Hi, I'd like us to make a palm-sized toy quadcopter with guards round its propellers. Retailers want something that beginners, mostly kids with a parent nearby, can fly in the living room with the 2.4 GHz handset we already sell. Plan on 200,000 a year. It should leave the factory at about 8 dollars, without handset and charger.

It goes in a gift box, so ready to fly it has to stay within 145 by 145 mm and 45 mm high, and under 60 g. I want about 8 minutes of hovering on a charge. We may add a 4 g camera later. Don't design that now, but with 4 g extra on board and the battery half used it should still lift a fifth more than its weight. Families will buy spare batteries, so the battery has to come out and go back in by hand. Our charger takes single 3.7 V lithium cells with a two-pole plug at 2.0 mm pitch, Molex 51005 pattern, so the battery needs that plug.

It'll fly into walls, chair legs and people, and none of those should get at the blades from the side. It'll also land on its back a lot, and then the propellers mustn't touch the floor. Propellers and guards are what gets broken, so people must be able to change them at home without undoing a screw. The pilot has to tell front from back across the room, also with the lights low. It only flies indoors, in the dry.

---

**What a half-used battery asks of each rotor**

At the limits the craft weighs 60 + 4 = 64 g. A fifth more is 77 g, or 19.2 g per rotor with the cell at 3.7 V. For the structure I take 0.3 N per rotor as full thrust. That bends an arm at its waist, 15 mm from the rotor axis, with only 0.3 × 15 = 4.5 N mm. Knocks will therefore decide the structure, not flight.

**Four rotors inside 145 mm**

| Choice | Taken | Alternatives, and why they lose |
|---|---|---|
| Drive | Brushed coreless motors, propeller straight on the shaft | Brushless motors need four three-phase drives, and gears add a wheel, shaft and bearings per rotor. Neither suits 8 dollars. |
| Propeller | 55 mm | 45 mm, same shape: the needed lift takes 26,200 × (55/45)² = 39,100 rpm, above the motor's free speed of 39,000 at 3.2 V. 63 mm with the same gaps: the guard grows to 129 + 4 × 4 = 145 mm, which leaves nothing of the limit, and the same speed takes (63/55)⁵ = 2 times the torque. |
| Guard | One loop round all four rotors | Four full rings need 787 mm of rim against 518 mm, about 0.9 g more, and each can twist on its own mount. Moulded with the body, a broken rim scraps a painted shell. |
| Battery | Slides in from the tail, under the board | On top of the board it needs a taller, wider canopy and a hatch. |

The rotors stand 65 mm apart, which leaves 10 mm between the discs. The guard is 129 mm along a side.

**Torque, lift and current**

The motor is 8.5 × 20 mm with a 1 mm shaft. The blades have 18 mm of pitch, chosen to load it to its rated 1.1 mN m at 30,500 rpm, where it takes 1.6 A and I estimate 26 g of lift. On a 3.7 V cell, sag brings full throttle down to an estimated 26,200 rpm. Lift is then 26 × (26.2/30.5)² = 19.2 g, just what is asked.

Four motors take 4 × 1.6 = 6.4 A. A 380 mAh cell rated 25C gives 0.38 × 25 = 9.5 A. A blocked rotor takes up to 5 A, so the controller measures each motor's current and stops all four when one exceeds 3 A for 0.1 s.

Each shaft runs in two sintered bushes. A hub inside the winding carries the lift to the lower bush. The propeller is pressed on, a 1.0 mm shaft in a 0.97 mm bore, 3.7 mm deep. At rated load a motor turns 3.2 V × 1.6 A = 5.1 W into 3.5 W of shaft power. The other 1.6 W is heat, so each motor cup has two vents. Dry indoor use allows them to stay open.

**A body that closes on its motors**

Two shells meet at a level seam 22 mm above the floor. Each motor is pushed down between four crush ribs, 8.4 mm across for the 8.5 mm can, onto a ledge in the lower shell. A tower on the upper shell closes over it, 0.2 mm above its face. The motors need no screws or glue. Six screws hold the shells, one in each ear beyond a motor and two in the body.

**Keeping walls and floors off the blades**

Each tower is also a seat for the guard. The guard's collars have a 10.32 mm bore on a 10.40 mm tower and stop on a lip. The spokes run below the propellers, nearly 4 mm under the blade tips, and rise through lugs to a rim at blade height. The rim's inner face is 30.6 mm from the axis and the blade tip 27.5 mm, so the gap is 3.1 mm.

The corner pads carry crests whose pips reach 37.6 mm above the floor. The hubs reach 36.0 mm, so on its back the craft stands on the pips with the hubs 1.6 mm clear.

**A battery that a child can pull**

The cell slides into a tunnel with 0.3 mm clear on each side. The tunnel's floor and sides stop short, so finger and thumb grip the cell itself and not its leads. A foam pad presses it against the roof, which saves a door and a latch. The plug is also the switch, which saves another part.

**Leads and lamps**

Motor leads loop under the can, rise in a groove and run through the hollow arm, where two slotted ribs pinch them. Ribs also grip the power lead, to keep a pull off the solder. The radio's wire antenna lies under the canopy.

Front propellers are orange and rear ones black. For low light there are two blue eyes in the nose, a blue lamp under each front ear and a red one under each rear ear.

**Materials and processes at 200,000 a year**

| Piece | Material | Process and what it asks |
|---|---|---|
| Upper shell | ABS | Injection moulded, painted; every opening draws straight up or down |
| Lower shell | ABS | Injection moulded, painted; one slide forms the battery tunnel |
| Guard | PP, which bends before it breaks | Injection moulded; parting steps down from rim to spokes |
| Propellers, two hands | PP | Injection moulded in two colours; dots mark the hand |
| Feet | Natural rubber | Moulded; the barb strips out of the mould |
| Battery pad | EVA foam, self-adhesive | Die-cut |
| Forked lever, loose in the box | Steel sheet, 1.0 mm | Stamped, then tumbled to blunt its edges |
| Control board | FR4 | Etched, placed, reflowed |
| Motors, battery, connector, lamps, screws | – | Bought |

**Assembly and spares**

1. Stick the pad into the lower shell through the window in the tunnel's roof, and snap in the feet.
2. Press in the motors, set the ear lamps, and press the leads into their ribs.
3. Screw down the board and solder its sixteen motor and lamp leads from above. Pass the power socket out under the tail.
4. Fit the upper shell and six screws.
5. Push on the guard, then the propellers.
6. Slide in the battery and join the plug.

Each craft is packed with a forked lever, 1.0 mm thick with a 2.7 mm slot. It enters the 1.2 mm between collar and hub shoulder, straddles the 2.4 mm neck and pries the propeller off against the collar. The guard then pulls off upward. All four propellers must come off first, which I accept for a guard in one piece.

**Check against the brief**

- *Size:* met, 129 × 129 × 37.6 mm, which leaves 8 mm a side for the wider guard.
- *Mass under 60 g:* met by estimate at 52 g (motors 20, battery 11, shells 10, guard 3.4, board 3, the rest about 5); to be weighed with the stronger guard, the second plug and the clip, which must share the 8 g left.
- *Lift with 4 g extra:* to be tested. 4 × 19.2 / 56 = 1.37 against 1.2. If the blades give 23 g instead of 26, it is 1.21, with nothing in hand for those added grams; the motors or blades must then give more. No camera mount is provided, and the belly is only 3 mm off the floor at its lowest.
- *Eight minutes' hover:* to be tested. At an estimated 2.4 A the cell is empty after 0.38 / 2.4 × 60 = 9.5 minutes. That is at 52 g; at 60 g, 2.4 × (60/52)¹·⁵ = 2.97 A leaves 7.7 minutes, and a flight ends a little before the cell is empty. So the added parts must stay well under 8 g, or the cell must grow.
- *Battery by hand:* the layout allows it; the pull is to be tested. I expect about 7 N, from 3.5 N with a thin cell to 13 N with a thick one.
- *Charger's plug:* met for charging, missed in flight, where the same plug feeds the craft: its lasting rating is about 2 A, and a hover already takes more. Its heating must be tested. Full throttle takes 6.4 A, so before release the battery must get a second plug for the craft, rated above that, and keep this one for charging; that adds some weight and cost. Its type is still to be chosen, and its half on the craft must pass the 4.4 × 7.4 mm slot under the tail, or the slot must grow. Nothing holds the joined plug under the tail either; whether its loop can reach a rear blade, above all upside down, is to be tested. Before release the lower shell must get a clip, beside the cell's way out, that keeps the plugs and their leads clear of the blades either way up.
- *Blades guarded from the side:* missed in a hard knock. The rim closes all round, but I estimate that 2.3 N on a lobe's flank bends it the 3.1 mm into the blades. That absorbs ½ × 2.3 × 3.1 = 3.6 mJ, which stops 52 g from only 0.4 m/s. The rim is also just 2.6 mm high and open above and below, so a finger that slips over or under it can reach the blades. Before release the rim must stand further out, become thicker and get rails above and below it that keep a child's finger out, and the controller must limit the craft's speed to what the rim then stops. All this has to be worked out together and confirmed by tests; the added grams count against the 60 g, the lift and the hover. The model still has the thinner rim, closer to the blades, and lacks the rails, the second plug and the clip.
- *On its back:* met at rest on a hard, flat floor, 1.6 mm clear; hard landings are to be tested. In carpet the thin pips can sink deeper than that, so they must become broader or the crests taller; 7.4 mm of height is left.
- *Spares without screws:* no screw is in the way, but it isn't shown yet, as it takes the forked lever that is packed with the craft. Its length and outline are still to be drawn, and the model leaves it out. The lever's pull and the grip of the push fits are to be tested; on the guard the overlap runs from 0.02 to 0.21 mm.
- *Front from back:* provided by colours and lamps; visibility across a room to be tested.
- *Handset:* the board carries a 2.4 GHz radio; the link is to be tested.
- *Beginners:* the board has a motion sensor; how the controller steadies the craft with it is still to be worked out, and tried with children.
- *Indoors, dry:* met; there are no seals.
- *8 dollars:* not costed; that must be done before release, with the lever and the parts still to be added. Brushed direct drive, the friction-held battery, the plug as switch and push fits serve it.
- *200,000 a year:* moulded, die-cut, stamped and bought pieces suit it. The number of moulds, and of hands to lay and solder the leads, is still to be worked out.

design.py (build123d, millimetres) builds the pieces and their assembly, and ends with product, the parts list, where each made piece names the folder of its shop programs. Its other words: bodies: what moves as one, the first standing still; joins: how the copies of a body hold; joints: a tree, each at 0 in the pose drawn; holds_by: the pair that keeps a setting, or hand, or load; cables: drawn only; order: each copy with the way it comes from, and how far; show: about six seconds of the product at work; comes_out: pulls right out; yearly: how many are made in a year; spec: the ratings, loads, sizes and flows of such a product; drives: what moves each axis; tools: tool points with their payload; balances: it walks, flies, swims or balances; tolerances: datums, sizes and fits that matter, by piece. Part 1 of 2:

FILE: design.py
"""Palm-sized toy quadcopter with a one-piece cloverleaf guard. The nose points to +y."""
import functools
import math
from bisect import bisect
from itertools import accumulate

from build123d import *


# ---- Layout
ROTOR = 32.5  # each rotor axis from the centre, in x and in y
SEAM = 22  # the shells meet here; their own heights count from the seam
WALL = 1.0
DRAFT = 1
CORNERS = {"front left": (-1, 1), "front right": (1, 1), "rear right": (1, -1), "rear left": (-1, -1)}
BLADE_ANGLES = {"front left": 231, "front right": 106, "rear right": 154, "rear left": -21}

# ---- Skin. Rows: place, half width, height, fullness, crease of the crown, and the depth under the seam
CANOPY = [  # along y, tail to nose
    (-34.0, 0.4, 0.8, 0.70, 0, 0.6), (-33.4, 2.1, 2.4, 0.70, 0, 1.5), (-32, 3.7, 3.9, 0.70, 0, 2.2), (-29, 5.7, 5.7, 0.68, 0, 3.0),
    (-24, 8.1, 7.5, 0.66, 0, 3.8), (-17, 10.9, 9.0, 0.64, 0, 4.4), (-9, 12.2, 9.9, 0.66, 0, 4.6), (0, 12.6, 10.2, 0.68, 0, 4.6),
    (8, 12.6, 9.7, 0.68, 0.04, 4.6), (14, 12.2, 8.5, 0.68, 0.16, 4.5), (18, 10.9, 7.2, 0.68, 0.26, 4.3), (21, 8.4, 5.7, 0.68, 0.32, 4.0),
    (23.3, 5.5, 3.9, 0.68, 0.34, 3.0), (24.7, 2.3, 2.2, 0.60, 0.34, 1.8), (26.0, 0.4, 0.8, 0.60, 0.34, 0.6)]
ARM = [  # along the arm from the rotor axis, shoulder to ear
    (-34, 4.2, 4.8, 0.50, 0, 3.6), (-25, 3.7, 4.5, 0.40, 0, 3.4), (-20, 3.1, 4.1, 0.35, 0, 3.2), (-15, 2.8, 3.8, 0.35, 0, 3.1),
    (-10, 3.1, 3.8, 0.40, 0, 3.2), (-6, 4.4, 4.0, 0.50, 0, 3.6), (-3, 5.9, 4.1, 0.65, 0, 4.0), (0, 6.7, 4.1, 0.75, 0, 4.2),
    (4, 5.6, 3.8, 0.80, 0, 4.2), (8, 3.9, 3.3, 0.85, 0, 4.1), (12, 2.4, 2.9, 0.85, 0, 2.8), (13.5, 1.6, 2.3, 0.85, 0, 2.0),
    (14.2, 0.4, 0.9, 0.85, 0, 0.8)]
BELLY_FULLNESS = 0.75
FLANK_LEAN = 4
SHOULDER_X, SHOULDER_BEND = 11, 12  # the two arms of a side flow into each other along the canopy
VALLEY_R, TOWER_BLEND = 2.5, 1.2
OVERRUN = 1.0  # lofts run past the seam and are trimmed there
EYE = [(7.4, 11.9), (9.7, 11.6), (9.9, 13.6), (7.2, 15.0)]
EYE_LAMP = (8.4, 13.2)

# ---- Motor, coreless 8.5 x 20, with its inside
MOTOR_D, MOTOR_L, MOTOR_FACE = 8.5, 20, 7.2
CAN_WALL, NOSE_D, NOSE_H = 0.4, 3, 0.5
SHAFT_D, SHAFT_OUT, SHAFT_IN = 1.0, 5, 18.8
CARRIER_D, CARRIER_L, BUSH_D, BUSH_L = 2.6, 14, 2.0, 1.6
MAGNET_D, MAGNET_L = 6.2, 12.5
WINDING_D, WINDING_WALL, WINDING_L, WINDING_END = 7.4, 0.45, 14, 16
COMMUTATOR_D, COMMUTATOR_L, CAP_L = 2.0, 2.3, 2.8
THRUST_HUB_D, THRUST_GAP, BRUSH_T, BRUSH_PRESS = 1.8, 0.1, 0.2, 0.02

# ---- Towers, pods and ears
TOWER_D, TOWER_TOP, TOWER_SEAT = 10.4, 8.3, 2.6
TOWER_HOLE, TOWER_BORE, TOWER_ROOF = 4.2, MOTOR_D + 0.2, MOTOR_FACE + 0.2
POD = [(4.2, -20.2), (5.65, -12), (6.3, 0.5)]  # radius and height, foot to arm
POD_VENT, POD_VENT_W = [(5.25, -11.5), (5.35, -5.5)], 4.2  # radius and height, sill and top
RIB_T, RIB_CREST, RIB_GRIP, RIB_BAND, RIB_TOP, LEDGE_D = 1.0, 0.4, 8.4, 2.8, -4.5, 6.8
GROOVE_W, GROOVE_R = 1.7, 5.0  # way for the motor's leads
EAR_SCREW, EAR_SEAT = 8, 2.1
EAR_EDGE = (43.2, 41.15)  # where an ear stands out furthest in x: the place of each shell's gate
EAR_LAMP, EAR_TIP, EAR_HOLE, DIMPLE_D = 11.7, 10.4, 1.5, 2.4  # an ear is solid from EAR_TIP outward
LAMP_D, LAMP_H, LAMP_FLANGE, LAMP_FLANGE_H, LAMP_SEAT, LAMP_PLAY, LAMP_NOTCH = 1.5, 3.6, 2.2, 0.7, -0.8, 0.15, 1.8
COMBS, COMB_T, COMB_SLOT, COMB_FLOOR = (-11, -20), 1.0, 1.1, -1.6  # ribs across each arm that pinch its leads
DOT_D, DOT_H, DOT_PITCH, ARM_DOT = 0.8, 0.2, 1.4, (-15, -3.1)  # one dot for a clockwise rotor, two for the others; place and height under the arm
FOOT_D, FOOT_H, FOOT_STEM, FOOT_BARB = 8.6, SEAM + POD[0][1], 3.2, 4.2

# ---- Screws, 1.4 thread-forming
SCREW_D, HEAD_D, HEAD_H, EAR_SCREW_L, SHORT_SCREW_L = 1.4, 2.7, 1.1, 5, 4
PILOT_D, CLEAR_D, BOSS_D, WELL_D, WELL_BOSS_D, TIP_ROOM = 1.1, 1.6, 3.0, 3.1, 4.7, 0.55
BODY_SCREWS, BODY_PILOTS, BODY_SEAT, SPIGOT = [(0, 21.3), (0, -26.5)], (4.2, 5.5), -1.8, 0.8

# ---- Battery, 380 mAh, and its tunnel
CELL_W, CELL_T, CELL_L, TAPE_L, CELL_FRONT, CELL_TOP = 20, 7.5, 33.5, 4.5, 17.6, -6.3
BAY_W, BAY_REAR, BAY_FRONT, BAY_FLOOR, TRAY_FLOOR = 23.1, -14.5, 18.7, 1.1, -5.1
MOUTH_Y, MOUTH_TOP, MOUTH_R = -8.5, -6.6, 3.5  # floor and sides stop short of the roof, so finger and thumb take the cell itself
TUNNEL_W, TUNNEL_DRAFT, FLOOR_SLOPE = CELL_W + 0.6, 0.5, 6
PAD_W, PAD_L, PAD_T, PAD_R, PAD_Y, PAD_SQUEEZE = 12, 12, 4.0, 1.0, 2, 0.85  # squeezed by under 0.2 at its rear edge and by 1.5 at its front
PAD_Z = CELL_TOP + (CELL_FRONT - PAD_Y) * math.tan(math.radians(TUNNEL_DRAFT)) - CELL_T - PAD_T + PAD_SQUEEZE
BAY_BOTTOM = PAD_Z - BAY_FLOOR  # under the pad's middle
POCKET_Y, POCKET_L, WINDOW_W = PAD_Y - 0.2, PAD_L + 0.6, PAD_W + 0.8
RAIL_T, RAIL_PITCH, RAIL_TOP, RAIL_RAMP, VENT_W = 1.45, 4.5, CELL_TOP - 8.1, 38, 1.6

# ---- Control board
BOARD_W, BOARD_L, BOARD_T, BOARD_Y, BOARD_R = 22, 28, 0.8, 1.5, 1.5
BOARD_PLAY = 0.4  # round and under its edge
BOARD_SCREWS = [(0, 13), (0, -10)]
BOARD_RESTS = 11  # ahead of and behind the centre, under each edge
EDGE_X, MOTOR_PADS, LAMP_PADS = 9.4, (9.2, 7.2), (3.5, 5.3)  # plus and minus, mirrored to each corner
LAND_L = 1.8  # each lead is soldered from above, flat on a land that a plated hole anchors
POWER_PADS, ANTENNA_PAD = [(-3.7, -10.8), (-6.3, -10.8)], (9.7, -0.4)
WIRE_HOLE, POWER_HOLE, LEG_HOLE, LEG_PITCH = 0.6, 1.1, 0.9, 2.54
LEAD_SLOT, LEAD_SLOT_SIZE = (-4.8, -20.3), (4.4, 7.4)  # the socket passes through it
CLIP_X, CLIP_Y, CLIP_L, CLIP_RIB, CLIP_GAP = -5, -15, 2.4, 1.0, 1.0  # strain relief of the power lead

# ---- Guard; its heights count from the collars' underside
GUARD_Z = SEAM + 5.4
COLLAR_D, COLLAR_H, COLLAR_LIP_D = 12, 3.6, 9.4
COLLAR_BORE, COLLAR_LEAD = TOWER_D - 0.08, 0.3  # push fit on the tower
TOWER_LIMITS, COLLAR_LIMITS = [-0.03, 0.065], [-0.065, 0.03]
COLLAR_SEAT = SEAM + TOWER_TOP - GUARD_Z
LOBE_R, NOTCH_R, RIM_T, RIM_H, RIM_Z = 32, 4.4, 1.4, 2.6, 5.0
SPOKE = [  # radius, sweep, width, and the depth
    (5.5, -1.3, 3.0, 3.2), (9, -1.3, 2.7, 3.1), (13, -0.9, 2.3, 2.9), (17, -0.4, 2.0, 2.7),
    (21, 0.5, 1.9, 2.5), (24.5, 1.4, 1.8, 2.3), (28, 2.6, 1.7, 2.1), (31.1, 3.8, 1.7, 2.0)]
SPOKE_SOLE, SPOKE_Z = 0.1, 1.2  # the spokes lie level, 4 under the blades' tips: their underside and their parting
LUG = [(2.9, RIM_Z), (2.0, 1.8), (1.0, 0)]  # half width and height of the lug that joins a spoke to the rim
LUG_LEAN, PIP_D, PIP_H = 3, 1.1, 1.0
BUMPER_T, BUMPER_ARC, CREST_H = 2.2, 19, 1.8
NOTCH_BOSS_D, NOTCH_BOSS_ANGLE = 2.2, 58

# ---- Propeller; its heights count from the hub's underside
PROP_Z = SEAM + MOTOR_FACE + NOSE_H + 0.8
HUB_D, HUB_H, HUB_BORE, BLADE_Z = 3.8, 5.5, 0.97, 3.4
HUB_BORE_LIMITS = [-0.045, 0.015]
NECK_D, NECK_H = 2.4, 1.7  # a forked lever goes between the collar and the hub's shoulder
HUB_BORE_L = SEAM + MOTOR_FACE + SHAFT_OUT - PROP_Z  # the shaft bottoms before the hub can rub
BLADE = [  # radius, width seen from above, angle, thickness; the angles give 18 mm of pitch
    (0.8, 3.2, 22, 1.3), (3.5, 4.4, 23, 1.2), (6.5, 5.8, 21.5, 1.1), (10, 7.2, 16, 1.0), (13.5, 8.0, 12, 0.95),
    (17, 8.3, 9.5, 0.9), (20.5, 7.8, 8, 0.85), (24, 6.7, 7, 0.8), (27.8, 5.0, 6, 0.8)]
PROP_D, TIP_W = 55, 4.2
BLADE_CAMBER, BLADE_CREST = 0.04, 0.2  # camber and thickest place, as shares of the width
BLADE_HEEL, BLADE_TAPER, BLADE_EDGE = 0.7, 1.2, 0.2  # the least wall that fills, and the taper from it to the trailing edge
BLADE_DOT = (5, 4.15)

POLE_PITCH, POWER_WIRE, MOTOR_WIRE, LAMP_WIRE = 2.0, 1.3, 0.6, 0.4
PLUG_L, PLUG_W, PLUG_NOSE_W, PLUG_NOSE_L, PLUG_H, KEY_H = 9.8, 4.6, 5.6, 3.8, 2.9, 1.6
SOCKET_L, SOCKET_W, SHROUD_W, SHROUD_L, SOCKET_H = 11, 4.6, 6.9, 6.2, 3.8
PLUG_AT, PLUG_ANGLE = (19.8, -37.6), 209
SOCKET_AT, SOCKET_ANGLE = (0.3, -52), -26

UP = (Align.CENTER, Align.CENTER, Align.MIN)
DOWN = (Align.CENTER, Align.CENTER, Align.MAX)


def tan(degrees):
    return math.tan(math.radians(degrees))


def arm_place(corner, along=0, z=0):
    """A frame on an arm: x runs outward from the rotor axis."""
    sx, sy = corner
    return Location((sx * ROTOR, sy * ROTOR, z), (0, 0, math.degrees(math.atan2(sy, sx)))) * Pos(along, 0, 0)


def on_arms(along=0, z=0):
    return [arm_place(corner, along, z) for corner in CORNERS.values()]


def turned(*outline):
    """A solid of revolution about z from (radius, height) corners."""
    with BuildPart() as part:
        with BuildSketch(Plane.XZ):
            with BuildLine():
                Polyline(*outline, close=True)
            make_face()
        revolve(axis=Axis.Z)
    return part.part


def pin(d, root, tip, draft=DRAFT):
    """A round boss or core pin that is d across at its tip and widens toward its root."""
    return turned((0, root), (d / 2 + abs(tip - root) * tan(draft), root), (d / 2, tip), (0, tip))


def dots(hand, root, tip):
    """The mark of a rotor's hand, along x: one dot for clockwise, two for anticlockwise."""
    with BuildPart() as part:
        with Locations(*[(k * DOT_PITCH, 0) for k in range(2 if hand > 0 else 1)]):
            add(pin(DOT_D, root, tip, 5))
    return part.part


# ---- The skin
def even(rows, count):
    """Rows at even steps, on curves through the given ones that never overshoot."""
    steps = [math.dist(a[:3], b[:3]) for a, b in zip(rows, rows[1:])]
    run = [0, *accumulate(steps)]
    rates = [[(v - u) / h for u, v in zip(a, b)] for a, b, h in zip(rows, rows[1:], steps)]
    slopes = [rates[0], *([2 * p * q / (p + q) if p * q > 0 else 0 for p, q in zip(a, b)] for a, b in zip(rates, rates[1:])), rates[-1]]
    out = []
    for i in range(count):
        s = run[-1] * i / (count - 1)
        k = min(bisect(run, s), len(steps)) - 1
        h, t = steps[k], (s - run[k]) / steps[k]
        out.append(tuple((1 + 2 * t) * (1 - t) ** 2 * a + t * (1 - t) ** 2 * h * p + t * t * (3 - 2 * t) * b + t * t * (t - 1) * h * q
                         for a, b, p, q in zip(rows[k], rows[k + 1], slopes[k], slopes[k + 1])))
    return out


def stations(rows, lower, wall, count):
    """The rows of the upper or the lower skin, or of the room one wall inside it."""
    rows = [(r[0], r[1], r[5], BELLY_FULLNESS, 0) if lower else r[:5] for r in rows]
    if wall:
        fine, rows = even(rows, 600), []
        for r in fine:
            near = [(q, math.sqrt(wall ** 2 - (q[0] - r[0]) ** 2)) for q in fine if abs(q[0] - r[0]) < wall]
            half, high = (min(q[i] - inset for q, inset in near) for i in (1, 2))
            if min(half, high) > 0.6 and fine[0][0] + wall < r[0] < fine[-1][0] - wall:
                rows.append((r[0], half, high - 1.4 * max(0.6 - r[3], 0), *r[3:]))  # deeper under a ridge, whose slopes keep their wall
        rows = rows[:-4:8] + rows[-1:]
    return even(rows, count)


def flank(half, high, full, crease):
    """Poles of one side of a section, from the seam up to the shoulder of its arch."""
    lean = tan(FLANK_LEAN)
    return [(half + lean * OVERRUN, -OVERRUN), (half, 0), (half - lean * high * 0.45, high * 0.45), (half * full, high * (0.6 + 0.4 * full) * (1 - crease / 2))]


def arch(plane, poles):
    spans = len(poles) - 3
    return Edge.make_bspline([plane.from_local_coords(p) for p in poles], [0] * 3 + list(range(spans + 1)) + [spans] * 3, 3)


BEND_START = SHOULDER_X - SHOULDER_BEND * tan(22.5)
ARM_RUN = BEND_START + SHOULDER_BEND * math.pi / 4 + (ROTOR - SHOULDER_X) * math.sqrt(2) - SHOULDER_BEND * tan(22.5)


def spine(run):
    """The plane across the right-hand arms, so far forward of the shoulder's middle."""
    way = math.copysign(1, run)
    turn = min(max((abs(run) - BEND_START) / SHOULDER_BEND, 0), math.pi / 4)
    straight = abs(run) - BEND_START - turn * SHOULDER_BEND
    sin, cos = math.sin(turn), math.cos(turn)
    origin = (SHOULDER_X + SHOULDER_BEND * (1 - cos) + straight * sin, way * (BEND_START + SHOULDER_BEND * sin + straight * cos), 0)
    return Plane(origin, x_dir=(cos, -way * sin, 0), z_dir=(-way * sin, -cos, 0))


def arms_loft(lower, wall):
    """Rear ear, rear arm, shoulder, front arm and front ear of the right side."""
    front = [(ARM_RUN + r[0], *r[1:]) for r in ARM]
    sections = []
    for run, half, high, full, crease in stations([(-r[0], *r[1:]) for r in front[::-1]] + front, lower, wall, 61):
        side = flank(half, high, full, crease)
        top = arch(spine(run), [*side, (0, (3 * high - side[-1][1]) / 2), *[(-x, z) for x, z in side[::-1]]])
        sections.append(Wire([top, Edge.make_line(top @ 1, top @ 0)]))
    return Solid.make_loft(sections)


def canopy_loft(lower, wall):
    """The teardrop body; its two sides meet in a crease on the nose."""
    sections = []
    for y, half, high, full, crease in stations(CANOPY, lower, wall, 41):
        side = [*flank(half, high, full, crease), (half / 4, high * (1 - crease / 3)), (0, high)]
        right, left = arch(Plane.XZ.offset(-y), side), arch(Plane.XZ.offset(-y), [(-x, z) for x, z in side[::-1]])
        sections.append(Wire([right, left, Edge.make_line(left @ 1, right @ 0)]))
    return Solid.make_loft(sections)


def fuselage(lower, wall):
    """Canopy and arms, blended in the valleys between them."""
    canopy, right = canopy_loft(lower, wall), arms_loft(lower, wall)
    left = right.mirror(Plane.YZ)
    with BuildPart() as part:
        add([canopy, right, left])
        if not wall:
            fillet([e for e in new_edges(canopy, right, left, combined=part.part) if e.center().Z > 0], VALLEY_R)
        if lower:
            mirror(about=Plane.XY, mode=Mode.REPLACE)
    return part.part


# ---- Upper shell
@functools.cache
def upper_skin():
    r, seat = TOWER_D / 2, TOWER_TOP - TOWER_SEAT
    with BuildPart() as part:
        add(fuselage(False, 0))
        with Locations(*on_arms()):
            add(turned((0, 0), (r + seat * tan(DRAFT), 0), (r, seat), (r, TOWER_TOP - 0.3), (r - 0.3, TOWER_TOP), (0, TOWER_TOP)))
        fillet([e for e in part.edges(Select.NEW) if e.geom_type == GeomType.BSPLINE], TOWER_BLEND)
    return part.part


@functools.cache
def upper_room():
    """The hollow under the upper skin, round its bosses"""
    bore = TOWER_BORE / 2
    with BuildPart() as part:
        add(fuselage(False, WALL))
        with Locations(*on_arms()):
            add(turned((0, 0), (bore + 0.4, 0), (bore + 0.35, 2.8), (bore + 0.05, 3.6), (bore, TOWER_ROOF), (0, TOWER_ROOF)))
        with Locations(*[(side * EYE_LAMP[0], EYE_LAMP[1]) for side in (-1, 1)]):
            add(turned((0, 0), (1.8, 0), (1.72, 4.1), (1.3, 4.95), (0.6, 5.4), (0, 5.4)))  # clears the dome of a 3 mm lamp
        with Locations(*on_arms(EAR_SCREW)):
            add(turned((0, 0), (BOSS_D / 2, 0), (BOSS_D / 2 + 0.05, 0.9), (WELL_BOSS_D / 2 - 0.2, 1.6), (WELL_BOSS_D / 2, 4), (0, 4)), mode=Mode.SUBTRACT)
        with Locations(*on_arms(EAR_TIP)):
            Box(5, 6, 4, align=(Align.MIN, Align.CENTER, Align.MIN), mode=Mode.SUBTRACT)  # the ear's tip holds the lamp down
        for place, depth in zip(BODY_SCREWS, BODY_PILOTS):
            with Locations(place):
                add(pin(BOSS_D, 9, -SPIGOT), mode=Mode.SUBTRACT)
                add(pin(PILOT_D - 0.1, -OVERRUN, depth, 0.6))  # cored up to the wall
    return part.part


@functools.cache
def upper_openings():
    with BuildPart() as part:
        with BuildSketch(Plane.XY.offset(2)) as eye:
            Polygon(*EYE, align=None)
            fillet(eye.vertices(), 0.5)
        extrude(amount=8, taper=-DRAFT)
        mirror(about=Plane.YZ)
        with Locations(*on_arms()):
            add(pin(TOWER_HOLE, TOWER_TOP + 1, TOWER_ROOF - 0.1))
        with Locations(*on_arms(EAR_SCREW)):
            add(pin(WELL_D, 5, EAR_SEAT))
            add(pin(CLEAR_D, 4, -0.5, 0.5))
        with Locations(*on_arms(EAR_LAMP)):
            add(turned((0, -0.2), (EAR_HOLE / 2, -0.2), (EAR_HOLE / 2 + 0.05, 2.0), (DIMPLE_D / 2, 2.6), (DIMPLE_D / 2 + 0.1, 4), (0, 4)))  # the lamp's back glows through it
    return part.part


def spigot():
    """The end of a body boss, which pilots in the lower shell"""
    return turned((PILOT_D / 2, 0), (PILOT_D / 2, -SPIGOT), (BOSS_D / 2 - 0.3, -SPIGOT), (BOSS_D / 2, 0.3 - SPIGOT), (BOSS_D / 2, 0))


def make_upper_shell():
    with BuildPart() as part:
        add(upper_skin())
        split(bisect_by=Plane.XY, keep=Keep.TOP)
        add(upper_room(), mode=Mode.SUBTRACT)
        add(upper_openings(), mode=Mode.SUBTRACT)
        with Locations(*BODY_SCREWS):
            add(spigot())
    return part.part


# ---- Lower shell
def pod(wall):
    """The bullet-shaped motor cup, or the room inside it."""
    (r0, z0), (r1, z1), (r2, z2) = POD
    foot, waist, top = (r0 - wall * 0.75, z0 + wall), (r1 - wall, z1), (r2 - wall, z2)
    with BuildPart() as part:
        with BuildSketch(Plane.XZ):
            with BuildLine():
                side = Line(top, waist)
                TangentArc(waist, foot, tangent=side % 1)
                Polyline(top, (0, z2), (0, foot[1]), foot)
            make_face()
        revolve(axis=Axis.Z)
    return part.part


def pod_vents(outside):
    """A cup's two vents face across the arm. A hollow from inside meets a recess from outside, so they need no slide"""
    (r0, sill), (r1, top) = POD_VENT
    with BuildPart() as part:
        with BuildSketch(Plane.XY.offset(top if outside else sill)):
            Rectangle(POD_VENT_W + 0.6 * outside, 14)
        extrude(amount=-14 if outside else 14, taper=-0.6)
        if outside:
            add(turned((2 * r0 - r1 - 0.05, 2 * sill - top), (6.5, 2 * sill - top), (6.5, top), (r1 - 0.05, top)), mode=Mode.INTERSECT)
        else:
            add(turned((0, sill), (r0, sill), (r1, top), (r1 + 0.07, 0.4), (0, 0.4)), mode=Mode.INTERSECT)
    return part.part


def motor_room():
    """The cup's inside: four crush ribs grip the can and end in a ledge."""
    ledge, sill, flare = MOTOR_FACE - MOTOR_L, POD_VENT[0][1], (RIB_T - RIB_CREST) / 2
    side = [(0, RIB_CREST / 2), (flare, RIB_T / 2), (2, RIB_T / 2)]
    with BuildPart() as ribs:
        for z, top, taper in (ledge, ledge + RIB_BAND, 0), (ledge + RIB_BAND, RIB_TOP, 0.6):  # no draft where they grip hardest
            with BuildSketch(Plane.XY.offset(z)):
                with PolarLocations(RIB_GRIP / 2, 4, 45):
                    Polygon(*[(x, -y) for x, y in side], *side[::-1], align=None)
            extrude(amount=top - z, taper=taper)
        with BuildSketch(Plane.XY.offset(ledge)):
            with PolarLocations(LEDGE_D / 2, 4, 45):
                Rectangle(6 - LEDGE_D / 2, RIB_T, align=(Align.MIN, Align.CENTER))
        extrude(amount=-ledge - SEAM, taper=-0.6)
        with BuildPart():  # a thicker wall behind each vent's recess
            add(turned((MOTOR_D / 2 + 0.17, sill), (6.5, sill), (6.5, sill - 6), (MOTOR_D / 2 + 0.1, sill - 6)))
            Box(6.2, 14, 2 * SEAM, mode=Mode.INTERSECT)
        with Locations((0, 0, RIB_TOP - 1)):
            Cone(RIB_GRIP / 2 - 0.1, MOTOR_D / 2 + 0.6, 1.2, align=UP, mode=Mode.SUBTRACT)  # lead-in for the can
    with BuildPart() as groove:
        with BuildSketch(Plane.XY.offset(ledge - 4)):
            Rectangle(6, GROOVE_W, align=(Align.MAX, Align.CENTER))
        extrude(amount=4 - ledge, taper=-0.6)
        add(turned((0, ledge - 3), (GROOVE_R - 1, ledge - 3), (GROOVE_R, ledge - 0.6), (GROOVE_R + 0.22, -0.5), (0, -0.5)), mode=Mode.INTERSECT)
    with BuildPart() as part:
        add(pod(WALL))
        add(ribs.part, mode=Mode.SUBTRACT)
        add([groove.part, pod_vents(False)])
    return part.part


def floor_plane(under=0):
    """The tunnel's floor, which falls toward the mouth, or a plane so far under it."""
    return Plane(Location((0, PAD_Y, PAD_Z - under), (FLOOR_SLOPE, 0, 0)))


def floor_height(y):
    return PAD_Z + (y - PAD_Y) * tan(FLOOR_SLOPE)


def bay():
    """The outside of the battery's tunnel"""
    low = floor_height(BAY_REAR) - 2 * BAY_FLOOR
    with BuildPart() as part:
        with BuildSketch(Plane.XY.offset(low)) as plan:
            with Locations((0, (BAY_FRONT + BAY_REAR) / 2)):
                Rectangle(BAY_W, BAY_FRONT - BAY_REAR)
            fillet(plan.vertices().group_by(Axis.Y)[-1], 2.7)
        extrude(amount=OVERRUN / 2 - low, taper=-0.6)
        split(bisect_by=floor_plane(BAY_FLOOR))
        fillet(part.faces().sort_by(Axis.Z)[0].edges().sort_by(Axis.Y)[1:], 1.8)
        with BuildSketch(Plane.YZ) as mouth:
            Polygon((BAY_REAR - 1, MOUTH_TOP), (BAY_REAR - 1, low), (MOUTH_Y, low), (MOUTH_Y - 0.4, MOUTH_TOP), align=None)
            fillet(mouth.vertices().group_by(Axis.Y)[-1].sort_by(Axis.X)[-1], MOUTH_R)
        extrude(amount=BAY_W, both=True, mode=Mode.SUBTRACT)
    return part.part


@functools.cache
def lower_skin():
    along, height = ARM_DOT
    with BuildPart() as part:
        add(fuselage(True, 0))
        add(bay())
        with Locations(*on_arms()):
            add(pod(0))
        for sx, sy in CORNERS.values():
            with Locations(arm_place((sx, sy), along)):
                add(dots(sx * sy, height + WALL / 2, height - DOT_H))
    return part.part


def lamp_seat():
    """The solid tip of a lower ear, with a pocket for the lamp's flange and a notch for its leads"""
    r = (LAMP_FLANGE + LAMP_PLAY) / 2
    with BuildPart() as part:
        with Locations((EAR_TIP, 0)):
            Box(5, 6, 4, align=(Align.MIN, Align.CENTER, Align.MAX))
        with Locations((EAR_LAMP, 0, LAMP_SEAT)):
            Box(2, LAMP_NOTCH, 1, align=(Align.MAX, Align.CENTER, Align.MIN), mode=Mode.SUBTRACT)
        with Locations((EAR_LAMP, 0)):
            add(turned((0, LAMP_SEAT), (r, LAMP_SEAT), (r, -0.3), (r + 0.2, 0), (0, 0)), mode=Mode.SUBTRACT)
    return part.part


def comb():
    """A rib across an arm. Its slot takes the lamp's leads and pinches the motor's pair on top of them"""
    side = [(COMB_SLOT / 2 - 0.02, COMB_FLOOR), (COMB_SLOT / 2, -0.5), (COMB_SLOT / 2 + 0.4, 0)]
    with BuildPart() as part:
        with BuildSketch(Plane.XY.offset(-0.1)):
            Rectangle(COMB_T, 6)
        extrude(amount=-3, taper=-0.5)
        with BuildSketch(Plane.YZ):
            Polygon(*side, *[(-y, z) for y, z in side[::-1]], align=None)
        extrude(amount=COMB_T, both=True, mode=Mode.SUBTRACT)
    return part.part


@functools.cache
def lower_room():
    """The hollow of the lower shell, round its posts and bosses"""
    with BuildPart() as part:
        add(fuselage(True, WALL))
        with BuildSketch(Plane.XY.offset(TRAY_FLOOR)):
            with Locations((0, (BAY_FRONT + BAY_REAR) / 2)):
                RectangleRounded(BAY_W - 2 * WALL, BAY_FRONT - BAY_REAR - 2 * WALL, 1.9)
        extrude(amount=OVERRUN / 2 - TRAY_FLOOR, taper=-DRAFT)
        with BuildSketch(Plane.XY.offset(CELL_TOP - 0.3)):
            with Locations((0, POCKET_Y)):
                RectangleRounded(WINDOW_W, POCKET_L + 0.4, PAD_R)  # the pad is set and pressed down through this window
        extrude(amount=2, taper=-DRAFT)
        with BuildSketch(Plane.XY.offset(-BOARD_T - BOARD_PLAY)):
            with Locations((0, BOARD_Y)):
                RectangleRounded(BOARD_W + 2 * BOARD_PLAY, BOARD_L + 2 * BOARD_PLAY, BOARD_R + BOARD_PLAY)  # the board's front corners clear the arms' roots
        extrude(amount=BOARD_T + BOARD_PLAY + OVERRUN / 4, taper=-DRAFT)
        with Locations(*on_arms()):
            add(motor_room())
        with Locations(*on_arms(EAR_SCREW)):
            add(pin(BOSS_D, -5, 0), mode=Mode.SUBTRACT)
            add(pin(PILOT_D, 0.5, EAR_SEAT - EAR_SCREW_L - TIP_ROOM, 0))
        with Locations(*on_arms()):
            add(lamp_seat(), mode=Mode.SUBTRACT)
        with Locations(*(place for along in COMBS for place in on_arms(along))):
            add(comb(), mode=Mode.SUBTRACT)
        with Locations(*BOARD_SCREWS):
            add(pin(BOSS_D, TRAY_FLOOR - 1, -BOARD_T), mode=Mode.SUBTRACT)
            add(pin(PILOT_D, 0, -SHORT_SCREW_L - TIP_ROOM, 0))
        with Locations(*[(sx * BOARD_W / 2, sy * BOARD_RESTS, TRAY_FLOOR - 1) for sx, sy in CORNERS.values()]):
            Wedge(2.6, 1 - TRAY_FLOOR - BOARD_T, 1.1, 0.1, 0.1, 2.5, 1.0, rotation=(90, 0, 0), align=(Align.CENTER, Align.MIN, Align.CENTER), mode=Mode.SUBTRACT)  # rests under the board's edges
        with Locations(*BODY_SCREWS):
            add(pin(WELL_BOSS_D, -5, 0), mode=Mode.SUBTRACT)
            add(pin(BOSS_D + 0.2, 0.5, -SPIGOT))
        with BuildSketch(Plane.XY.offset(-0.2)):
            with Locations((CLIP_X, CLIP_Y)):
                with GridLocations(CLIP_RIB + CLIP_GAP, 0, 3, 1):
                    SlotOverall(CLIP_L, CLIP_RIB, rotation=90)  # the power lead is pressed down between these ribs
        extrude(amount=TRAY_FLOOR, taper=-0.5, mode=Mode.SUBTRACT)
    return part.part


@functools.cache
def lower_openings():
    """The cups' vents. Also the slots under the pad and for the power lead, screw wells and holes for lamps and feet"""
    with BuildPart() as part:
        with BuildSketch(Plane.XY.offset(RAIL_TOP + 0.2)):
            with Locations((0, POCKET_Y)):
                with GridLocations(RAIL_PITCH, 0, 2, 1):
                    RectangleRounded(VENT_W, POCKET_L, 0.15)  # they break the inner rails, whose ends are the pad's shoulders
        extrude(amount=-6, taper=-0.6)
        with BuildSketch(Plane.XY.offset(-0.5)):
            with Locations(LEAD_SLOT):
                RectangleRounded(*LEAD_SLOT_SIZE, 0.8)
        extrude(amount=-5, taper=-DRAFT)
        with Locations(*BODY_SCREWS):
            add(pin(WELL_D, -5, BODY_SEAT))
            add(pin(CLEAR_D, -4, -SPIGOT / 2, 0.5))
        with Locations(*on_arms(EAR_LAMP)):
            add(pin(LAMP_D + LAMP_PLAY, -5, LAMP_SEAT / 2, 0.5))  # the lamp's dome stands out under the ear
        with Locations(*on_arms()):
            add(pin(FOOT_STEM, -SEAM, POD[0][1] + WALL + 0.5, 0))
            add(pod_vents(True))
    return part.part


def tunnel(length=BAY_FRONT - BAY_REAR):
    """The battery's tunnel, open at the tail. Four rails rise from its mouth, lift the cell onto the pad and fence the pad in"""
    foot = MOUTH_Y + 0.3
    with BuildPart() as rails:
        with BuildSketch(Plane.XZ.offset(-CELL_FRONT)):
            with Locations((0, RAIL_TOP)):
                with GridLocations(RAIL_PITCH, 0, 4, 1):
                    Rectangle(RAIL_T, 6, align=(Align.CENTER, Align.MAX))
        extrude(amount=CELL_FRONT - MOUTH_Y, taper=TUNNEL_DRAFT)
        split(bisect_by=Plane(Location((0, foot, floor_height(foot)), (RAIL_RAMP, 0, 0))), keep=Keep.BOTTOM)
    with BuildPart() as part:
        for run in 0, length:
            spread, low = run * tan(TUNNEL_DRAFT), floor_height(CELL_FRONT - run)
            with BuildSketch(Plane.XZ.offset(run - CELL_FRONT)):
                with Locations((0, low)):
                    RectangleRounded(TUNNEL_W + 2 * spread, CELL_TOP + spread - low, 1.2, align=(Align.CENTER, Align.MIN))
        loft(ruled=True)
        fillet(part.faces().sort_by(Axis.Y)[-1].edges(), 0.7)
        add(rails.part, mode=Mode.SUBTRACT)
    return part.part


def make_lower_shell():
    with BuildPart() as part:
        add(lower_skin())
        split(bisect_by=Plane.XY, keep=Keep.BOTTOM)
        add(lower_room(), mode=Mode.SUBTRACT)
        add(lower_openings(), mode=Mode.SUBTRACT)
        add(tunnel(), mode=Mode.SUBTRACT)
    return part.part


# ---- Guard
NOTCH_Y = ROTOR + math.sqrt((LOBE_R + NOTCH_R) ** 2 - ROTOR ** 2)
RIM_R = LOBE_R - RIM_T / 2
RIM_IN = LOBE_R - RIM_T
LUG_IN = RIM_IN - (RIM_Z - SPOKE_Z) * tan(LUG_LEAN)


def rim_section(plane):
    lean = RIM_H * tan(DRAFT)
    with BuildSketch(plane) as section:
        Polygon((-RIM_T / 2, 0), (RIM_T / 2, 0), (RIM_T / 2 - lean, RIM_H), (lean - RIM_T / 2, RIM_H), align=None)
        fillet(section.vertices().group_by(Axis.Y)[-1], 0.35)
    return section.sketch


def spoke():
    """One swept spoke along +x from a rotor axis, with its lug under the rim and its pip on top."""
    sections = []
    for radius, sweep_by, width, depth in SPOKE:
        out = Vector(math.sqrt(radius ** 2 - sweep_by ** 2), sweep_by, 0)
        plane = Plane(out + Vector(0, 0, SPOKE_SOLE), x_dir=Vector(-out.Y, out.X, 0), z_dir=out)
        side = [(width / 3, 0), (width / 2, depth / 5), (width / 2, depth * 0.7), (width / 5, depth)]
        sections.append(plane * Face(Wire.make_polygon(side + [(-x, z) for x, z in side[::-1]])))
    end = math.degrees(math.asin(SPOKE[-1][1] / SPOKE[-1][0]))
    with BuildPart() as lug:
        with BuildSketch(Plane.YZ):
            Polygon(*LUG, *[(-y, z) for y, z in LUG[::-1]], align=None)
        extrude(amount=LOBE_R + 1, dir=(1, 0, 0))
        add(turned((RIM_IN, RIM_Z), (LUG_IN, SPOKE_Z), (LUG_IN + 0.03, 0), (LOBE_R - 0.2, 0), (LOBE_R, RIM_Z)).rotate(Axis.Z, 180), mode=Mode.INTERSECT)
        with Locations((RIM_R, 0)):
            add(pin(PIP_D - 0.2, RIM_Z - 0.2, RIM_Z + RIM_H + PIP_H, 2))
    with BuildPart() as part:
        loft(sections)
        add(lug.part.rotate(Axis.Z, end))
    return part.part


def bumper():
    """The thick, crested pad at a lobe's outer corner, on +x from its rotor axis."""
    middle, top = LOBE_R - RIM_T + 0.2 + BUMPER_T / 2, RIM_Z + RIM_H - 0.2
    with BuildPart() as part:
        for z, arc, thick in (RIM_Z, BUMPER_ARC, BUMPER_T), (top, BUMPER_ARC - 0.5, BUMPER_T - 0.15), (top + 0.5, BUMPER_ARC * 0.6, BUMPER_T - 0.4), (top + CREST_H, BUMPER_ARC * 0.3, BUMPER_T - 0.8):
            with BuildSketch(Plane.XY.offset(z)):
                SlotArc(Edge.make_circle(middle, start_angle=-arc / 2, end_angle=arc / 2), thick)
        loft(ruled=True)
        with Locations((middle, 0)):
            add(pin(PIP_D, top + 1, top + CREST_H + PIP_H, 2))
    return part.part


def collar():
    """It is pushed onto a tower until its lip rests on top, and pulls straight off once the propeller is off."""
    r, lip, bore = COLLAR_D / 2, COLLAR_LIP_D / 2, COLLAR_BORE / 2
    return turned((bore, COLLAR_LEAD), (bore + COLLAR_LEAD * tan(30), 0), (r, 0), (r, SPOKE_Z), (r - 0.04, COLLAR_H - 0.3), (r - 0.3, COLLAR_H),
                  (lip, COLLAR_H), (lip, COLLAR_SEAT), (bore, COLLAR_SEAT))


def make_guard():
    lean = math.degrees(math.atan2(NOTCH_Y - ROTOR, ROTOR))  # where a lobe hands over to a notch
    out = Vector(math.cos(math.radians(lean)), -math.sin(math.radians(lean)), 0)
    meet = Plane(Vector(ROTOR, ROTOR, RIM_Z) - out * RIM_R, x_dir=out, z_dir=out.cross(Vector(0, 0, 1)))
    with BuildPart() as side:
        revolve(rim_section(meet), Axis((ROTOR, ROTOR, 0), (0, 0, -1)), 270 - 2 * lean)
        revolve(rim_section(meet), Axis((0, NOTCH_Y, 0), (0, 0, -1)), 180 - 2 * lean)
        with Locations((0, NOTCH_Y)):
            with PolarLocations(NOTCH_R - 0.1, 3, 270 - NOTCH_BOSS_ANGLE, 2 * NOTCH_BOSS_ANGLE, endpoint=True):
                add(pin(NOTCH_BOSS_D, RIM_Z, RIM_Z + RIM_H - 0.5))
        with Locations(arm_place((1, 1))):
            add(bumper())
    with BuildPart() as spokes:
        with Locations((ROTOR, ROTOR)):
            add(collar())
            add(spoke().mirror(Plane.XZ))
            add(spoke().mirror(Plane.XZ).rotate(Axis.Z, 90))
        mirror(about=Plane.YZ)
        mirror(about=Plane.XZ)
    with BuildPart() as part:
        with PolarLocations(0, 4):
            add(side.part)
        add(spokes.part)
    return part.part


# ---- Propellers
def mean_line(radius, width, angle, hand, share):
    """The point of a blade's mean line at this share of the width behind the leading edge; hand 1 turns anticlockwise from above."""
    ahead = width * (0.5 - share)
    return Vector(radius, hand * ahead, BLADE_Z + ahead * tan(angle) + 4 * BLADE_CAMBER * width * share * (1 - share))


def aerofoil(radius, width, angle, thick, hand):
    """A cambered section: an elliptic nose, a body that keeps the least wall, and a taper to the fine trailing edge."""
    heel = 1 - BLADE_TAPER / width

    def at(share, high):
        return mean_line(radius, width, angle, hand, share) + Vector(0, 0, high / 2)

    def thickness(share):
        if share < BLADE_CREST:
            return thick * math.sqrt(1 - (1 - share / BLADE_CREST) ** 2)
        return thick - (thick - BLADE_HEEL) * ((share - BLADE_CREST) / (heel - BLADE_CREST)) ** 2

    shares = {k: heel * (k / 6) ** 2 for k in range(-6, 7)}  # from the face, round the nose, to the back
    skin = Edge.make_spline([at(share, math.copysign(thickness(share), k)) for k, share in shares.items()], parameters=[float(k) for k in shares])
    return Face(Wire([skin, *Wire.make_polygon([skin @ 1, at(1, BLADE_EDGE), at(1, -BLADE_EDGE), skin @ 0], close=False).edges()]))


def propeller(hand):
    sections = [aerofoil(*row, hand) for row in BLADE]
    with BuildPart() as blade:
        loft(sections)
        with BuildSketch():
            with BuildLine():
                edge = FilletPolyline((PROP_D / 2 - 1.5, -TIP_W / 2 - 1.5), (PROP_D / 2, -TIP_W / 2), (PROP_D / 2, TIP_W / 2), (PROP_D / 2 - 1.5, TIP_W / 2 + 1.5), radius=1.2)
                Polyline(edge @ 1, (PROP_D, 0), edge @ 0)
            make_face()
        extrude(amount=HUB_H, dir=(0, 0, 1), mode=Mode.SUBTRACT)
    with BuildPart() as part:
        with BuildSketch(Plane.XZ):
            with BuildLine():
                Polyline((HUB_D / 2, HUB_H - 0.7), (HUB_D / 2, NECK_H), (NECK_D / 2 + NECK_H * tan(DRAFT), NECK_H), (NECK_D / 2, 0), (0, 0), (0, HUB_H), (0.7, HUB_H))
                TangentArc((0.7, HUB_H), (HUB_D / 2, HUB_H - 0.7), tangent=(1, 0))
            make_face()
        revolve(axis=Axis.Z)
        with PolarLocations(0, 2):
            add(blade.part)
        with Locations((BLADE_DOT[0], 0)):
            add(dots(hand, BLADE_Z + 0.3, BLADE_DOT[1] + DOT_H))
        add(turned((0, 0), (HUB_BORE / 2 + 0.25, 0), (HUB_BORE / 2, 0.3), (HUB_BORE / 2, HUB_BORE_L), (0, HUB_BORE_L)), mode=Mode.SUBTRACT)  # press fit on the 1 mm motor shaft
    return part.part


def make_propeller_cw():
    return propeller(-1)


def make_propeller_ccw():
    return propeller(1)


# ---- Small made pieces
def make_foot():
    neck = FOOT_H + WALL
    with BuildPart() as part:
        Cylinder(FOOT_D / 2, FOOT_H, align=UP)
        fillet(part.edges().group_by(Axis.Z)[0], 0.7)
        add(turned((0, FOOT_H), (FOOT_STEM / 2, FOOT_H), (FOOT_STEM / 2, neck), (FOOT_BARB / 2, neck), (FOOT_BARB / 2, neck + 0.3), (FOOT_STEM / 2 - 0.3, neck + 1.4), (0, neck + 1.4)))  # barbed stem
    return part.part


def make_battery_pad():
    with BuildPart() as part:
        with BuildSketch():
            RectangleRounded(PAD_W, PAD_L, PAD_R)
        extrude(amount=PAD_T)
    return part.part


def edge_pads(corner, pair):
    return [(corner[0] * EDGE_X, corner[1] * y) for y in pair]


def make_control_board():
    with BuildPart() as part:
        with BuildSketch():
            with Locations((0, BOARD_Y)):
                RectangleRounded(BOARD_W, BOARD_L, BOARD_R)
            with Locations(*BOARD_SCREWS):
                Circle(CLEAR_D / 2, mode=Mode.SUBTRACT)
            with Locations(*POWER_PADS):
                Circle(POWER_HOLE / 2, mode=Mode.SUBTRACT)
            with Locations(ANTENNA_PAD, *(p for corner in CORNERS.values() for p in edge_pads(corner, MOTOR_PADS + LAMP_PADS))):
                Circle(WIRE_HOLE / 2, mode=Mode.SUBTRACT)
            with Locations((0, EYE_LAMP[1])):
                with GridLocations(2 * EYE_LAMP[0], 0, 2, 1):
                    with GridLocations(LEG_PITCH, 0, 2, 1):
                        Circle(LEG_HOLE / 2, mode=Mode.SUBTRACT)
        extrude(amount=BOARD_T)
    return part.part


# ---- Bought: the motor, with its front face on z = 0
def make_motor_can():
    with BuildPart() as part:
        Cylinder(MOTOR_D / 2, MOTOR_L, align=DOWN)
        fillet(part.edges().group_by(Axis.Z)[-1], 0.3)
        with Locations((0, 0, -CAN_WALL)):
            Cylinder(MOTOR_D / 2 - CAN_WALL, MOTOR_L, align=DOWN, mode=Mode.SUBTRACT)
        Cylinder(NOSE_D / 2, NOSE_H, align=UP)
        Cylinder(CARRIER_D / 2, CARRIER_L, align=DOWN)
        Hole(BUSH_D / 2)
    return part.part


def make_motor_magnet():
    with BuildPart() as part:
        Cylinder(MAGNET_D / 2, MAGNET_L, align=UP)
        Hole(CARRIER_D / 2)
    return part.part


def make_motor_bush():
    with BuildPart() as part:
        Cylinder(BUSH_D / 2, BUSH_L, align=UP)
        Hole(SHAFT_D / 2 + 0.02)
    return part.part


def make_motor_cap():
    """The rear cap with its two brushes, which spring against the commutator."""
    with BuildPart() as part:
        Cylinder(MOTOR_D / 2 - CAN_WALL, CAP_L, align=UP)
        with Locations((0, 0, CAP_L)):
            Hole(2.8, CAP_L - 1.1)
        with Locations((0, 0, CAP_L - 0.7)):
            with GridLocations(COMMUTATOR_D + BRUSH_T - 2 * BRUSH_PRESS, 0, 2, 1):
                Box(BRUSH_T, 6, 0.6)
    return part.part


def make_motor_shaft():
    with BuildPart() as part:
        with Locations((0, 0, SHAFT_OUT)):
            Cylinder(SHAFT_D / 2, SHAFT_OUT + SHAFT_IN, align=DOWN)
        chamfer(part.edges().filter_by(GeomType.CIRCLE), 0.1)
    return part.part


def make_motor_winding():
    """The hollow copper cup, with the commutator at its closed end. The hub inside it carries the propeller's lift to the lower bush."""
    with BuildPart() as part:
        Cylinder(WINDING_D / 2, WINDING_L, align=UP)
        with Locations((0, 0, WINDING_L)):
            Hole(WINDING_D / 2 - WINDING_WALL, WINDING_L - 1)
        Cylinder(THRUST_HUB_D / 2, WINDING_END - CARRIER_L - THRUST_GAP, align=UP)
        Cylinder(COMMUTATOR_D / 2, COMMUTATOR_L, align=DOWN)
        Hole(SHAFT_D / 2)
    return part.part


# ---- Bought: battery, connector, lamps and screws
def make_battery_cell():
    with BuildPart() as part:
        Box(CELL_W, CELL_L, CELL_T, align=(Align.CENTER, Align.MIN, Align.CENTER))
        fillet(part.edges().filter_by(Axis.Y), 2)
        fillet(part.faces().sort_by(Axis.Y)[-1].edges(), 1.2)
    return part.part


def make_battery_protection():
    """The protection board under its yellow tape."""
    with BuildPart() as part:
        Box(CELL_W - 0.4, TAPE_L, CELL_T - 2, align=(Align.CENTER, Align.MAX, Align.CENTER))
        fillet(part.edges().filter_by(Axis.Y), 1.2)
        fillet(part.faces().sort_by(Axis.Y)[0].edges(), 0.7)
    return part.part


def make_battery_plug():
    """The leads enter at x = 0."""
    back = (Align.MIN, Align.CENTER, Align.CENTER)
    with BuildPart() as part:
        Box(PLUG_L, PLUG_W, PLUG_H, align=back)
        with Locations((PLUG_L - PLUG_NOSE_L, 0, (KEY_H - PLUG_H) / 2)):
            Box(PLUG_NOSE_L, PLUG_NOSE_W, KEY_H, align=back)  # keying ribs
        chamfer(part.faces().sort_by(Axis.X)[-1].edges().filter_by(Axis.Z), 0.3)
        with GridLocations(0, POLE_PITCH, 1, 2):
            with Locations((PLUG_L - 4, 0, 0)):
                Box(4, 0.9, 0.9, align=back, mode=Mode.SUBTRACT)
    return part.part


def make_power_socket():
    back = (Align.MIN, Align.CENTER, Align.CENTER)
    with BuildPart() as part:
        Box(SOCKET_L - SHROUD_L, SOCKET_W, SOCKET_H, align=back)
        with Locations((SOCKET_L - SHROUD_L, 0, 0)):
            Box(SHROUD_L, SHROUD_W, SOCKET_H, align=back)
        with Locations((SOCKET_L - SHROUD_L + 1, 0, 0)):
            Box(SHROUD_L, PLUG_W + 0.1, PLUG_H + 0.1, align=back, mode=Mode.SUBTRACT)
            with Locations((0, 0, (KEY_H - PLUG_H) / 2)):
                Box(SHROUD_L, PLUG_NOSE_W + 0.1, KEY_H + 0.1, align=back, mode=Mode.SUBTRACT)  # keyways: upside down, the plug's ribs butt on the shoulders above them
        with Locations((SOCKET_L - SHROUD_L + 1, 0, SOCKET_H / 2)):
            Box(SHROUD_L, POLE_PITCH * 2, 2, align=back, mode=Mode.SUBTRACT)
        with GridLocations(0, POLE_PITCH, 1, 2):
            with Locations((3.2, 0, SOCKET_H / 2 - 0.3)):
                Box(1.4, 0.8, SOCKET_H - 0.6, align=back, mode=Mode.SUBTRACT)  # windows of the contacts' barbs
            with Locations((3.2, 0, 0)):
                Box(4, 0.8, 0.4, align=back, mode=Mode.SUBTRACT)
    return part.part


def make_socket_contact():
    with BuildPart() as part:
        Box(6.4, 0.8, 0.4, align=(Align.MIN, Align.CENTER, Align.CENTER))
        Box(1.4, 0.8, 1.5, align=(Align.MIN, Align.CENTER, Align.MIN))
    return part.part


def make_eye_lamp():
    with BuildPart() as part:
        Cylinder(1.5, 5.16, align=UP)
        fillet(part.edges().group_by(Axis.Z)[-1], 1.45)
        Cylinder(1.9, 1, align=UP)
        with GridLocations(LEG_PITCH, 0, 2, 1):
            Box(0.5, 0.5, 4, align=DOWN)
    return part.part


def make_arm_lamp():
    with BuildPart() as part:
        with Locations((0, 0, LAMP_FLANGE_H)):
            Cylinder(LAMP_D / 2, LAMP_H, align=DOWN)
        fillet(part.edges().group_by(Axis.Z)[0], LAMP_D * 0.45)
        Cylinder(LAMP_FLANGE / 2, LAMP_FLANGE_H, align=UP)
    return part.part


def screw(length, slots, slot_length):
    with BuildPart() as part:
        Cylinder(HEAD_D / 2, HEAD_H, align=UP)
        fillet(part.edges().group_by(Axis.Z)[-1], 0.5)
        add(turned((0, 0), (SCREW_D / 2, 0), (SCREW_D / 2, 1.1 - length), (0.15, -length), (0, -length)))
        with Locations((0, 0, HEAD_H)):
            with PolarLocations(0, slots, angular_range=180):
                Box(slot_length, 0.35, 1.1, mode=Mode.SUBTRACT)
    return part.part


def make_ear_screw():
    return screw(EAR_SCREW_L, 1, HEAD_D + 1)


def make_short_screw():
    return screw(SHORT_SCREW_L, 2, 1.5)

if __name__ == "__main__":
    motors = on_arms(0, SEAM + MOTOR_FACE)
    rotors = {name: Location((sx * ROTOR, sy * ROTOR, PROP_Z), (0, 0, BLADE_ANGLES[name])) for name, (sx, sy) in CORNERS.items()}
    battery = Location((0, CELL_FRONT, SEAM + CELL_TOP), (-TUNNEL_DRAFT, 0, 0)) * Pos(0, -CELL_L, -CELL_T / 2)  # against the tunnel's roof
    pad = Location((0, PAD_Y, SEAM + PAD_Z), (FLOOR_SLOPE, 0, 0))
    lamps = on_arms(EAR_LAMP, SEAM + LAMP_SEAT)
    plug = Location((*PLUG_AT, PLUG_H / 2), (0, 0, PLUG_ANGLE))
    socket = Location((*SOCKET_AT, SOCKET_H / 2), (0, 0, SOCKET_ANGLE))
    cw, ccw, foot = make_propeller_cw(), make_propeller_ccw(), make_foot()
    can, magnet, bush, cap = make_motor_can(), make_motor_magnet(), make_motor_bush(), make_motor_cap()
    shaft, winding = make_motor_shaft(), make_motor_winding()
    ear_screw, short_screw, eye_lamp, arm_lamp, contact = make_ear_screw(), make_short_screw(), make_eye_lamp(), make_arm_lamp(), make_socket_contact()
    assembly = Compound(children=[
        Pos(0, 0, SEAM) * make_lower_shell(),  # Lower shell-1
        Pos(0, 0, SEAM) * make_upper_shell(),  # Upper shell-1
        Pos(0, 0, GUARD_Z) * make_guard(),  # Guard-1
        rotors["front left"] * cw,  # Front propeller CW-1
        rotors["front right"] * ccw,  # Front propeller CCW-1
        rotors["rear right"] * cw,  # Rear propeller CW-1
        rotors["rear left"] * ccw,  # Rear propeller CCW-1
        *[place * foot for place in on_arms()],  # Foot
        *[place * can for place in motors],  # Motor can
        *[place * Pos(0, 0, -CARRIER_L) * magnet for place in motors],  # Motor magnet
        *[place * Pos(0, 0, z) * bush for place in motors for z in (NOSE_H - BUSH_L, -CARRIER_L)],  # Motor bush
        *[place * Pos(0, 0, -MOTOR_L) * cap for place in motors],  # Motor brush cap
        *[place * shaft for place in motors],  # Motor shaft
        *[place * Pos(0, 0, -WINDING_END) * winding for place in motors],  # Motor winding
        Pos(0, 0, SEAM - BOARD_T) * make_control_board(),  # Control board-1
        *[Pos(side * EYE_LAMP[0], EYE_LAMP[1], SEAM) * eye_lamp for side in (-1, 1)],  # Eye lamp
        *[place * arm_lamp for place in lamps[:2]],  # Blue arm lamp
        *[place * arm_lamp for place in lamps[2:]],  # Arm lamp
        *[place * ear_screw for place in on_arms(EAR_SCREW, SEAM + EAR_SEAT)],  # Ear screw
        *[Pos(x, y, SEAM) * short_screw for x, y in BOARD_SCREWS],  # Board screw
        *[Location((x, y, SEAM + BODY_SEAT), (180, 0, 0)) * short_screw for x, y in BODY_SCREWS],  # Body screw
        pad * make_battery_pad(),  # Battery pad-1
        battery * make_battery_cell(),  # Battery cell-1
        battery * make_battery_protection(),  # Battery protection-1
        plug * make_battery_plug(),  # Battery plug-1
        socket * make_power_socket(),  # Power socket-1
        *[socket * Pos(3.2, side * POLE_PITCH / 2, 0) * contact for side in (-1, 1)],  # Socket contact
    ])


# ---- Wiring
def lead(d, finish, corners):
    """A wire along straight runs, bent at each corner to a little over three diameters."""
    corners = [Vector(c) for c in corners]
    ways = [(b - a).normalized() for a, b in zip(corners, corners[1:])]
    through = [(corners[0], ways[0])]
    for corner, before, after in zip(corners[1:], ways, ways[1:]):
        back = 3.2 * d * tan(before.get_angle(after) / 2)
        through += [(corner - before * back, before), (corner + after * back, after)]
    through.append((corners[-1], ways[-1]))
    return {"d": d, "finish": finish, "through": [["frame", list(at), list(way)] for at, way in through]}


def hanging(finish, body, start, points, end):
    """A power lead that hangs in a smooth curve through places; where it is held, a place comes with its direction."""
    stops = [start, *points, end]
    points = [Vector(stop[0] if len(stop) == 2 else stop) for stop in stops]
    ways = [Vector(stop[1]) if len(stop) == 2 else (points[k] - points[k - 1]).normalized() + (points[k + 1] - points[k]).normalized() for k, stop in enumerate(stops)]
    return {"d": POWER_WIRE, "finish": finish, "through": [["frame" if k else body, list(at), list(way.normalized())] for k, (at, way) in enumerate(zip(points, ways))]}


def pole(at, angle, height, side):
    way = Vector(1, 0, 0).rotate(Axis.Z, angle)
    return Vector(*at, height / 2) + way.rotate(Axis.Z, 90) * (side * POLE_PITCH / 2), way


def arm_leads(corner):
    """A motor's leads loop under the can and rise in its groove."""
    sx, sy = corner
    on_arm = lambda u, v, z: (sx * (ROTOR + (u - v) / math.sqrt(2)), sy * (ROTOR + (u + v) / math.sqrt(2)), SEAM + z)
    at = lambda x, y, z: (sx * x, sy * y, SEAM + z)
    rear, riser, past = MOTOR_FACE - MOTOR_L, 0.38 - GROOVE_R, COMBS[-1] - 1.5
    low = COMB_FLOOR + LAMP_WIRE / 2 + 0.02
    high = low + (LAMP_WIRE + MOTOR_WIRE) / 2
    colours = ("red", "blue") if sx != sy else ("white", "black")
    for side, colour, y, x in zip((1, -1), colours, MOTOR_PADS, (12.1, 12.8)):
        v, lying = side * MOTOR_WIRE / 2, MOTOR_WIRE / 2
        yield lead(MOTOR_WIRE, f"{colour} pvc", [on_arm(-0.6, side * 1.5, rear), on_arm(-0.6, side * 1.5, rear - 2.1), on_arm(riser, v, rear - 2.1), on_arm(riser, v, high),
                                               on_arm(past, v, high), at(x, 12.3 + side * 0.1, lying), at(x, y, lying), at(EDGE_X, y, lying)])
    for side, colour, y, x in zip((-1, 1), ("red", "yellow"), LAMP_PADS, (13.1, 12.5)):
        v, lying = side * (LAMP_WIRE / 2 + 0.02), LAMP_WIRE / 2
        way = [(EAR_LAMP - 1, 0.35, LAMP_SEAT / 2), (EAR_SCREW + 0.8, 1.9, -0.9), (1.2, 4.8, low), (-1.7, 4.8, low)]
        yield lead(LAMP_WIRE, f"{colour} pvc", [*(on_arm(u, side * aside, z) for u, aside, z in way), on_arm(COMBS[0] + 2.5, v, low), on_arm(past, v, low),
                                              at(x, 12.8, low), at(x, y, lying), at(EDGE_X, y, lying)])


LYING = SEAM - BOARD_T - POWER_WIRE / 2 - 0.05  # the board's lead is soldered underneath


def through_clip(side):
    return [((CLIP_X + side * (CLIP_RIB + CLIP_GAP) / 2, CLIP_Y + y, LYING), (0, -1, 0)) for y in (CLIP_L / 2, -CLIP_L / 2)]


power_leads = [
    hanging("#d8202c pvc", "battery", ((CELL_W / 2 - 0.2, -17.4, 12.6), (1, -0.35, 0)), [(15.9, -21.2, 11), (20.4, -25.9, 7.6), (22.3, -32.4, 3.4)], pole(PLUG_AT, PLUG_ANGLE, PLUG_H, -1)),
    hanging("black pvc", "battery", ((CELL_W / 2 - 0.2, -18.9, 11.6), (1, -0.35, 0)), [(15.2, -22.4, 9.2), (20.6, -27, 5.2), (23.7, -33.2, 1.8)], pole(PLUG_AT, PLUG_ANGLE, PLUG_H, 1)),
    hanging("#d8202c pvc", "frame", ((*POWER_PADS[0], LYING), (0, -1, 0)), [*through_clip(1), (-4.0, -21, 18.7), (-4.4, -28.8, 13), (-6.7, -35.5, 9), (-6.1, -41.8, 5.8), (-3.3, -47, 3.2)], pole(SOCKET_AT, SOCKET_ANGLE, SOCKET_H, 1)),
    hanging("black pvc", "frame", ((*POWER_PADS[1], LYING), (0.15, -1, 0)), [*through_clip(-1), (-5.9, -21, 18.7), (-6.5, -27.3, 13.6), (-8.3, -35, 9), (-7.6, -42.6, 5.4), (-4.5, -48.8, 2.8)], pole(SOCKET_AT, SOCKET_ANGLE, SOCKET_H, -1)),
]
antenna = lead(MOTOR_WIRE, "white pvc", [(*ANTENNA_PAD, SEAM), (*ANTENNA_PAD, SEAM + 2.6), (4, -2, SEAM + 6), (3, -17, SEAM + 5.5), (3, -22, SEAM + 3.8)])  # a quarter wave under the canopy


def four(name):
    return [f"{name}-{k}" for k in range(1, 5)]


PROPELLERS = ["Front propeller CW-1", "Front propeller CCW-1", "Rear propeller CW-1", "Rear propeller CCW-1"]
AXES = [f"{name} rotor" for name in CORNERS]
ABOVE, BELOW, BEHIND = [0, 0, 1], [0, 0, -1], [0, -1, 0]
MOTOR = "coreless motor 8.5 x 20, shaft 1, up to 3.7 V, 39000 rpm free at 3.2 V, 1.75 A"
BATTERY = "lithium polymer pouch cell 752035, 3.7 V, 380 mAh, 25C, with leads and protection board against short circuit, overcharge and deep discharge"
SOCKET = "Molex 51006 power socket, 2 poles, 2.0 pitch, with crimped leads"
product = {
    "name": "Mini quadcopter with propeller guard",
    "yearly": 200000,
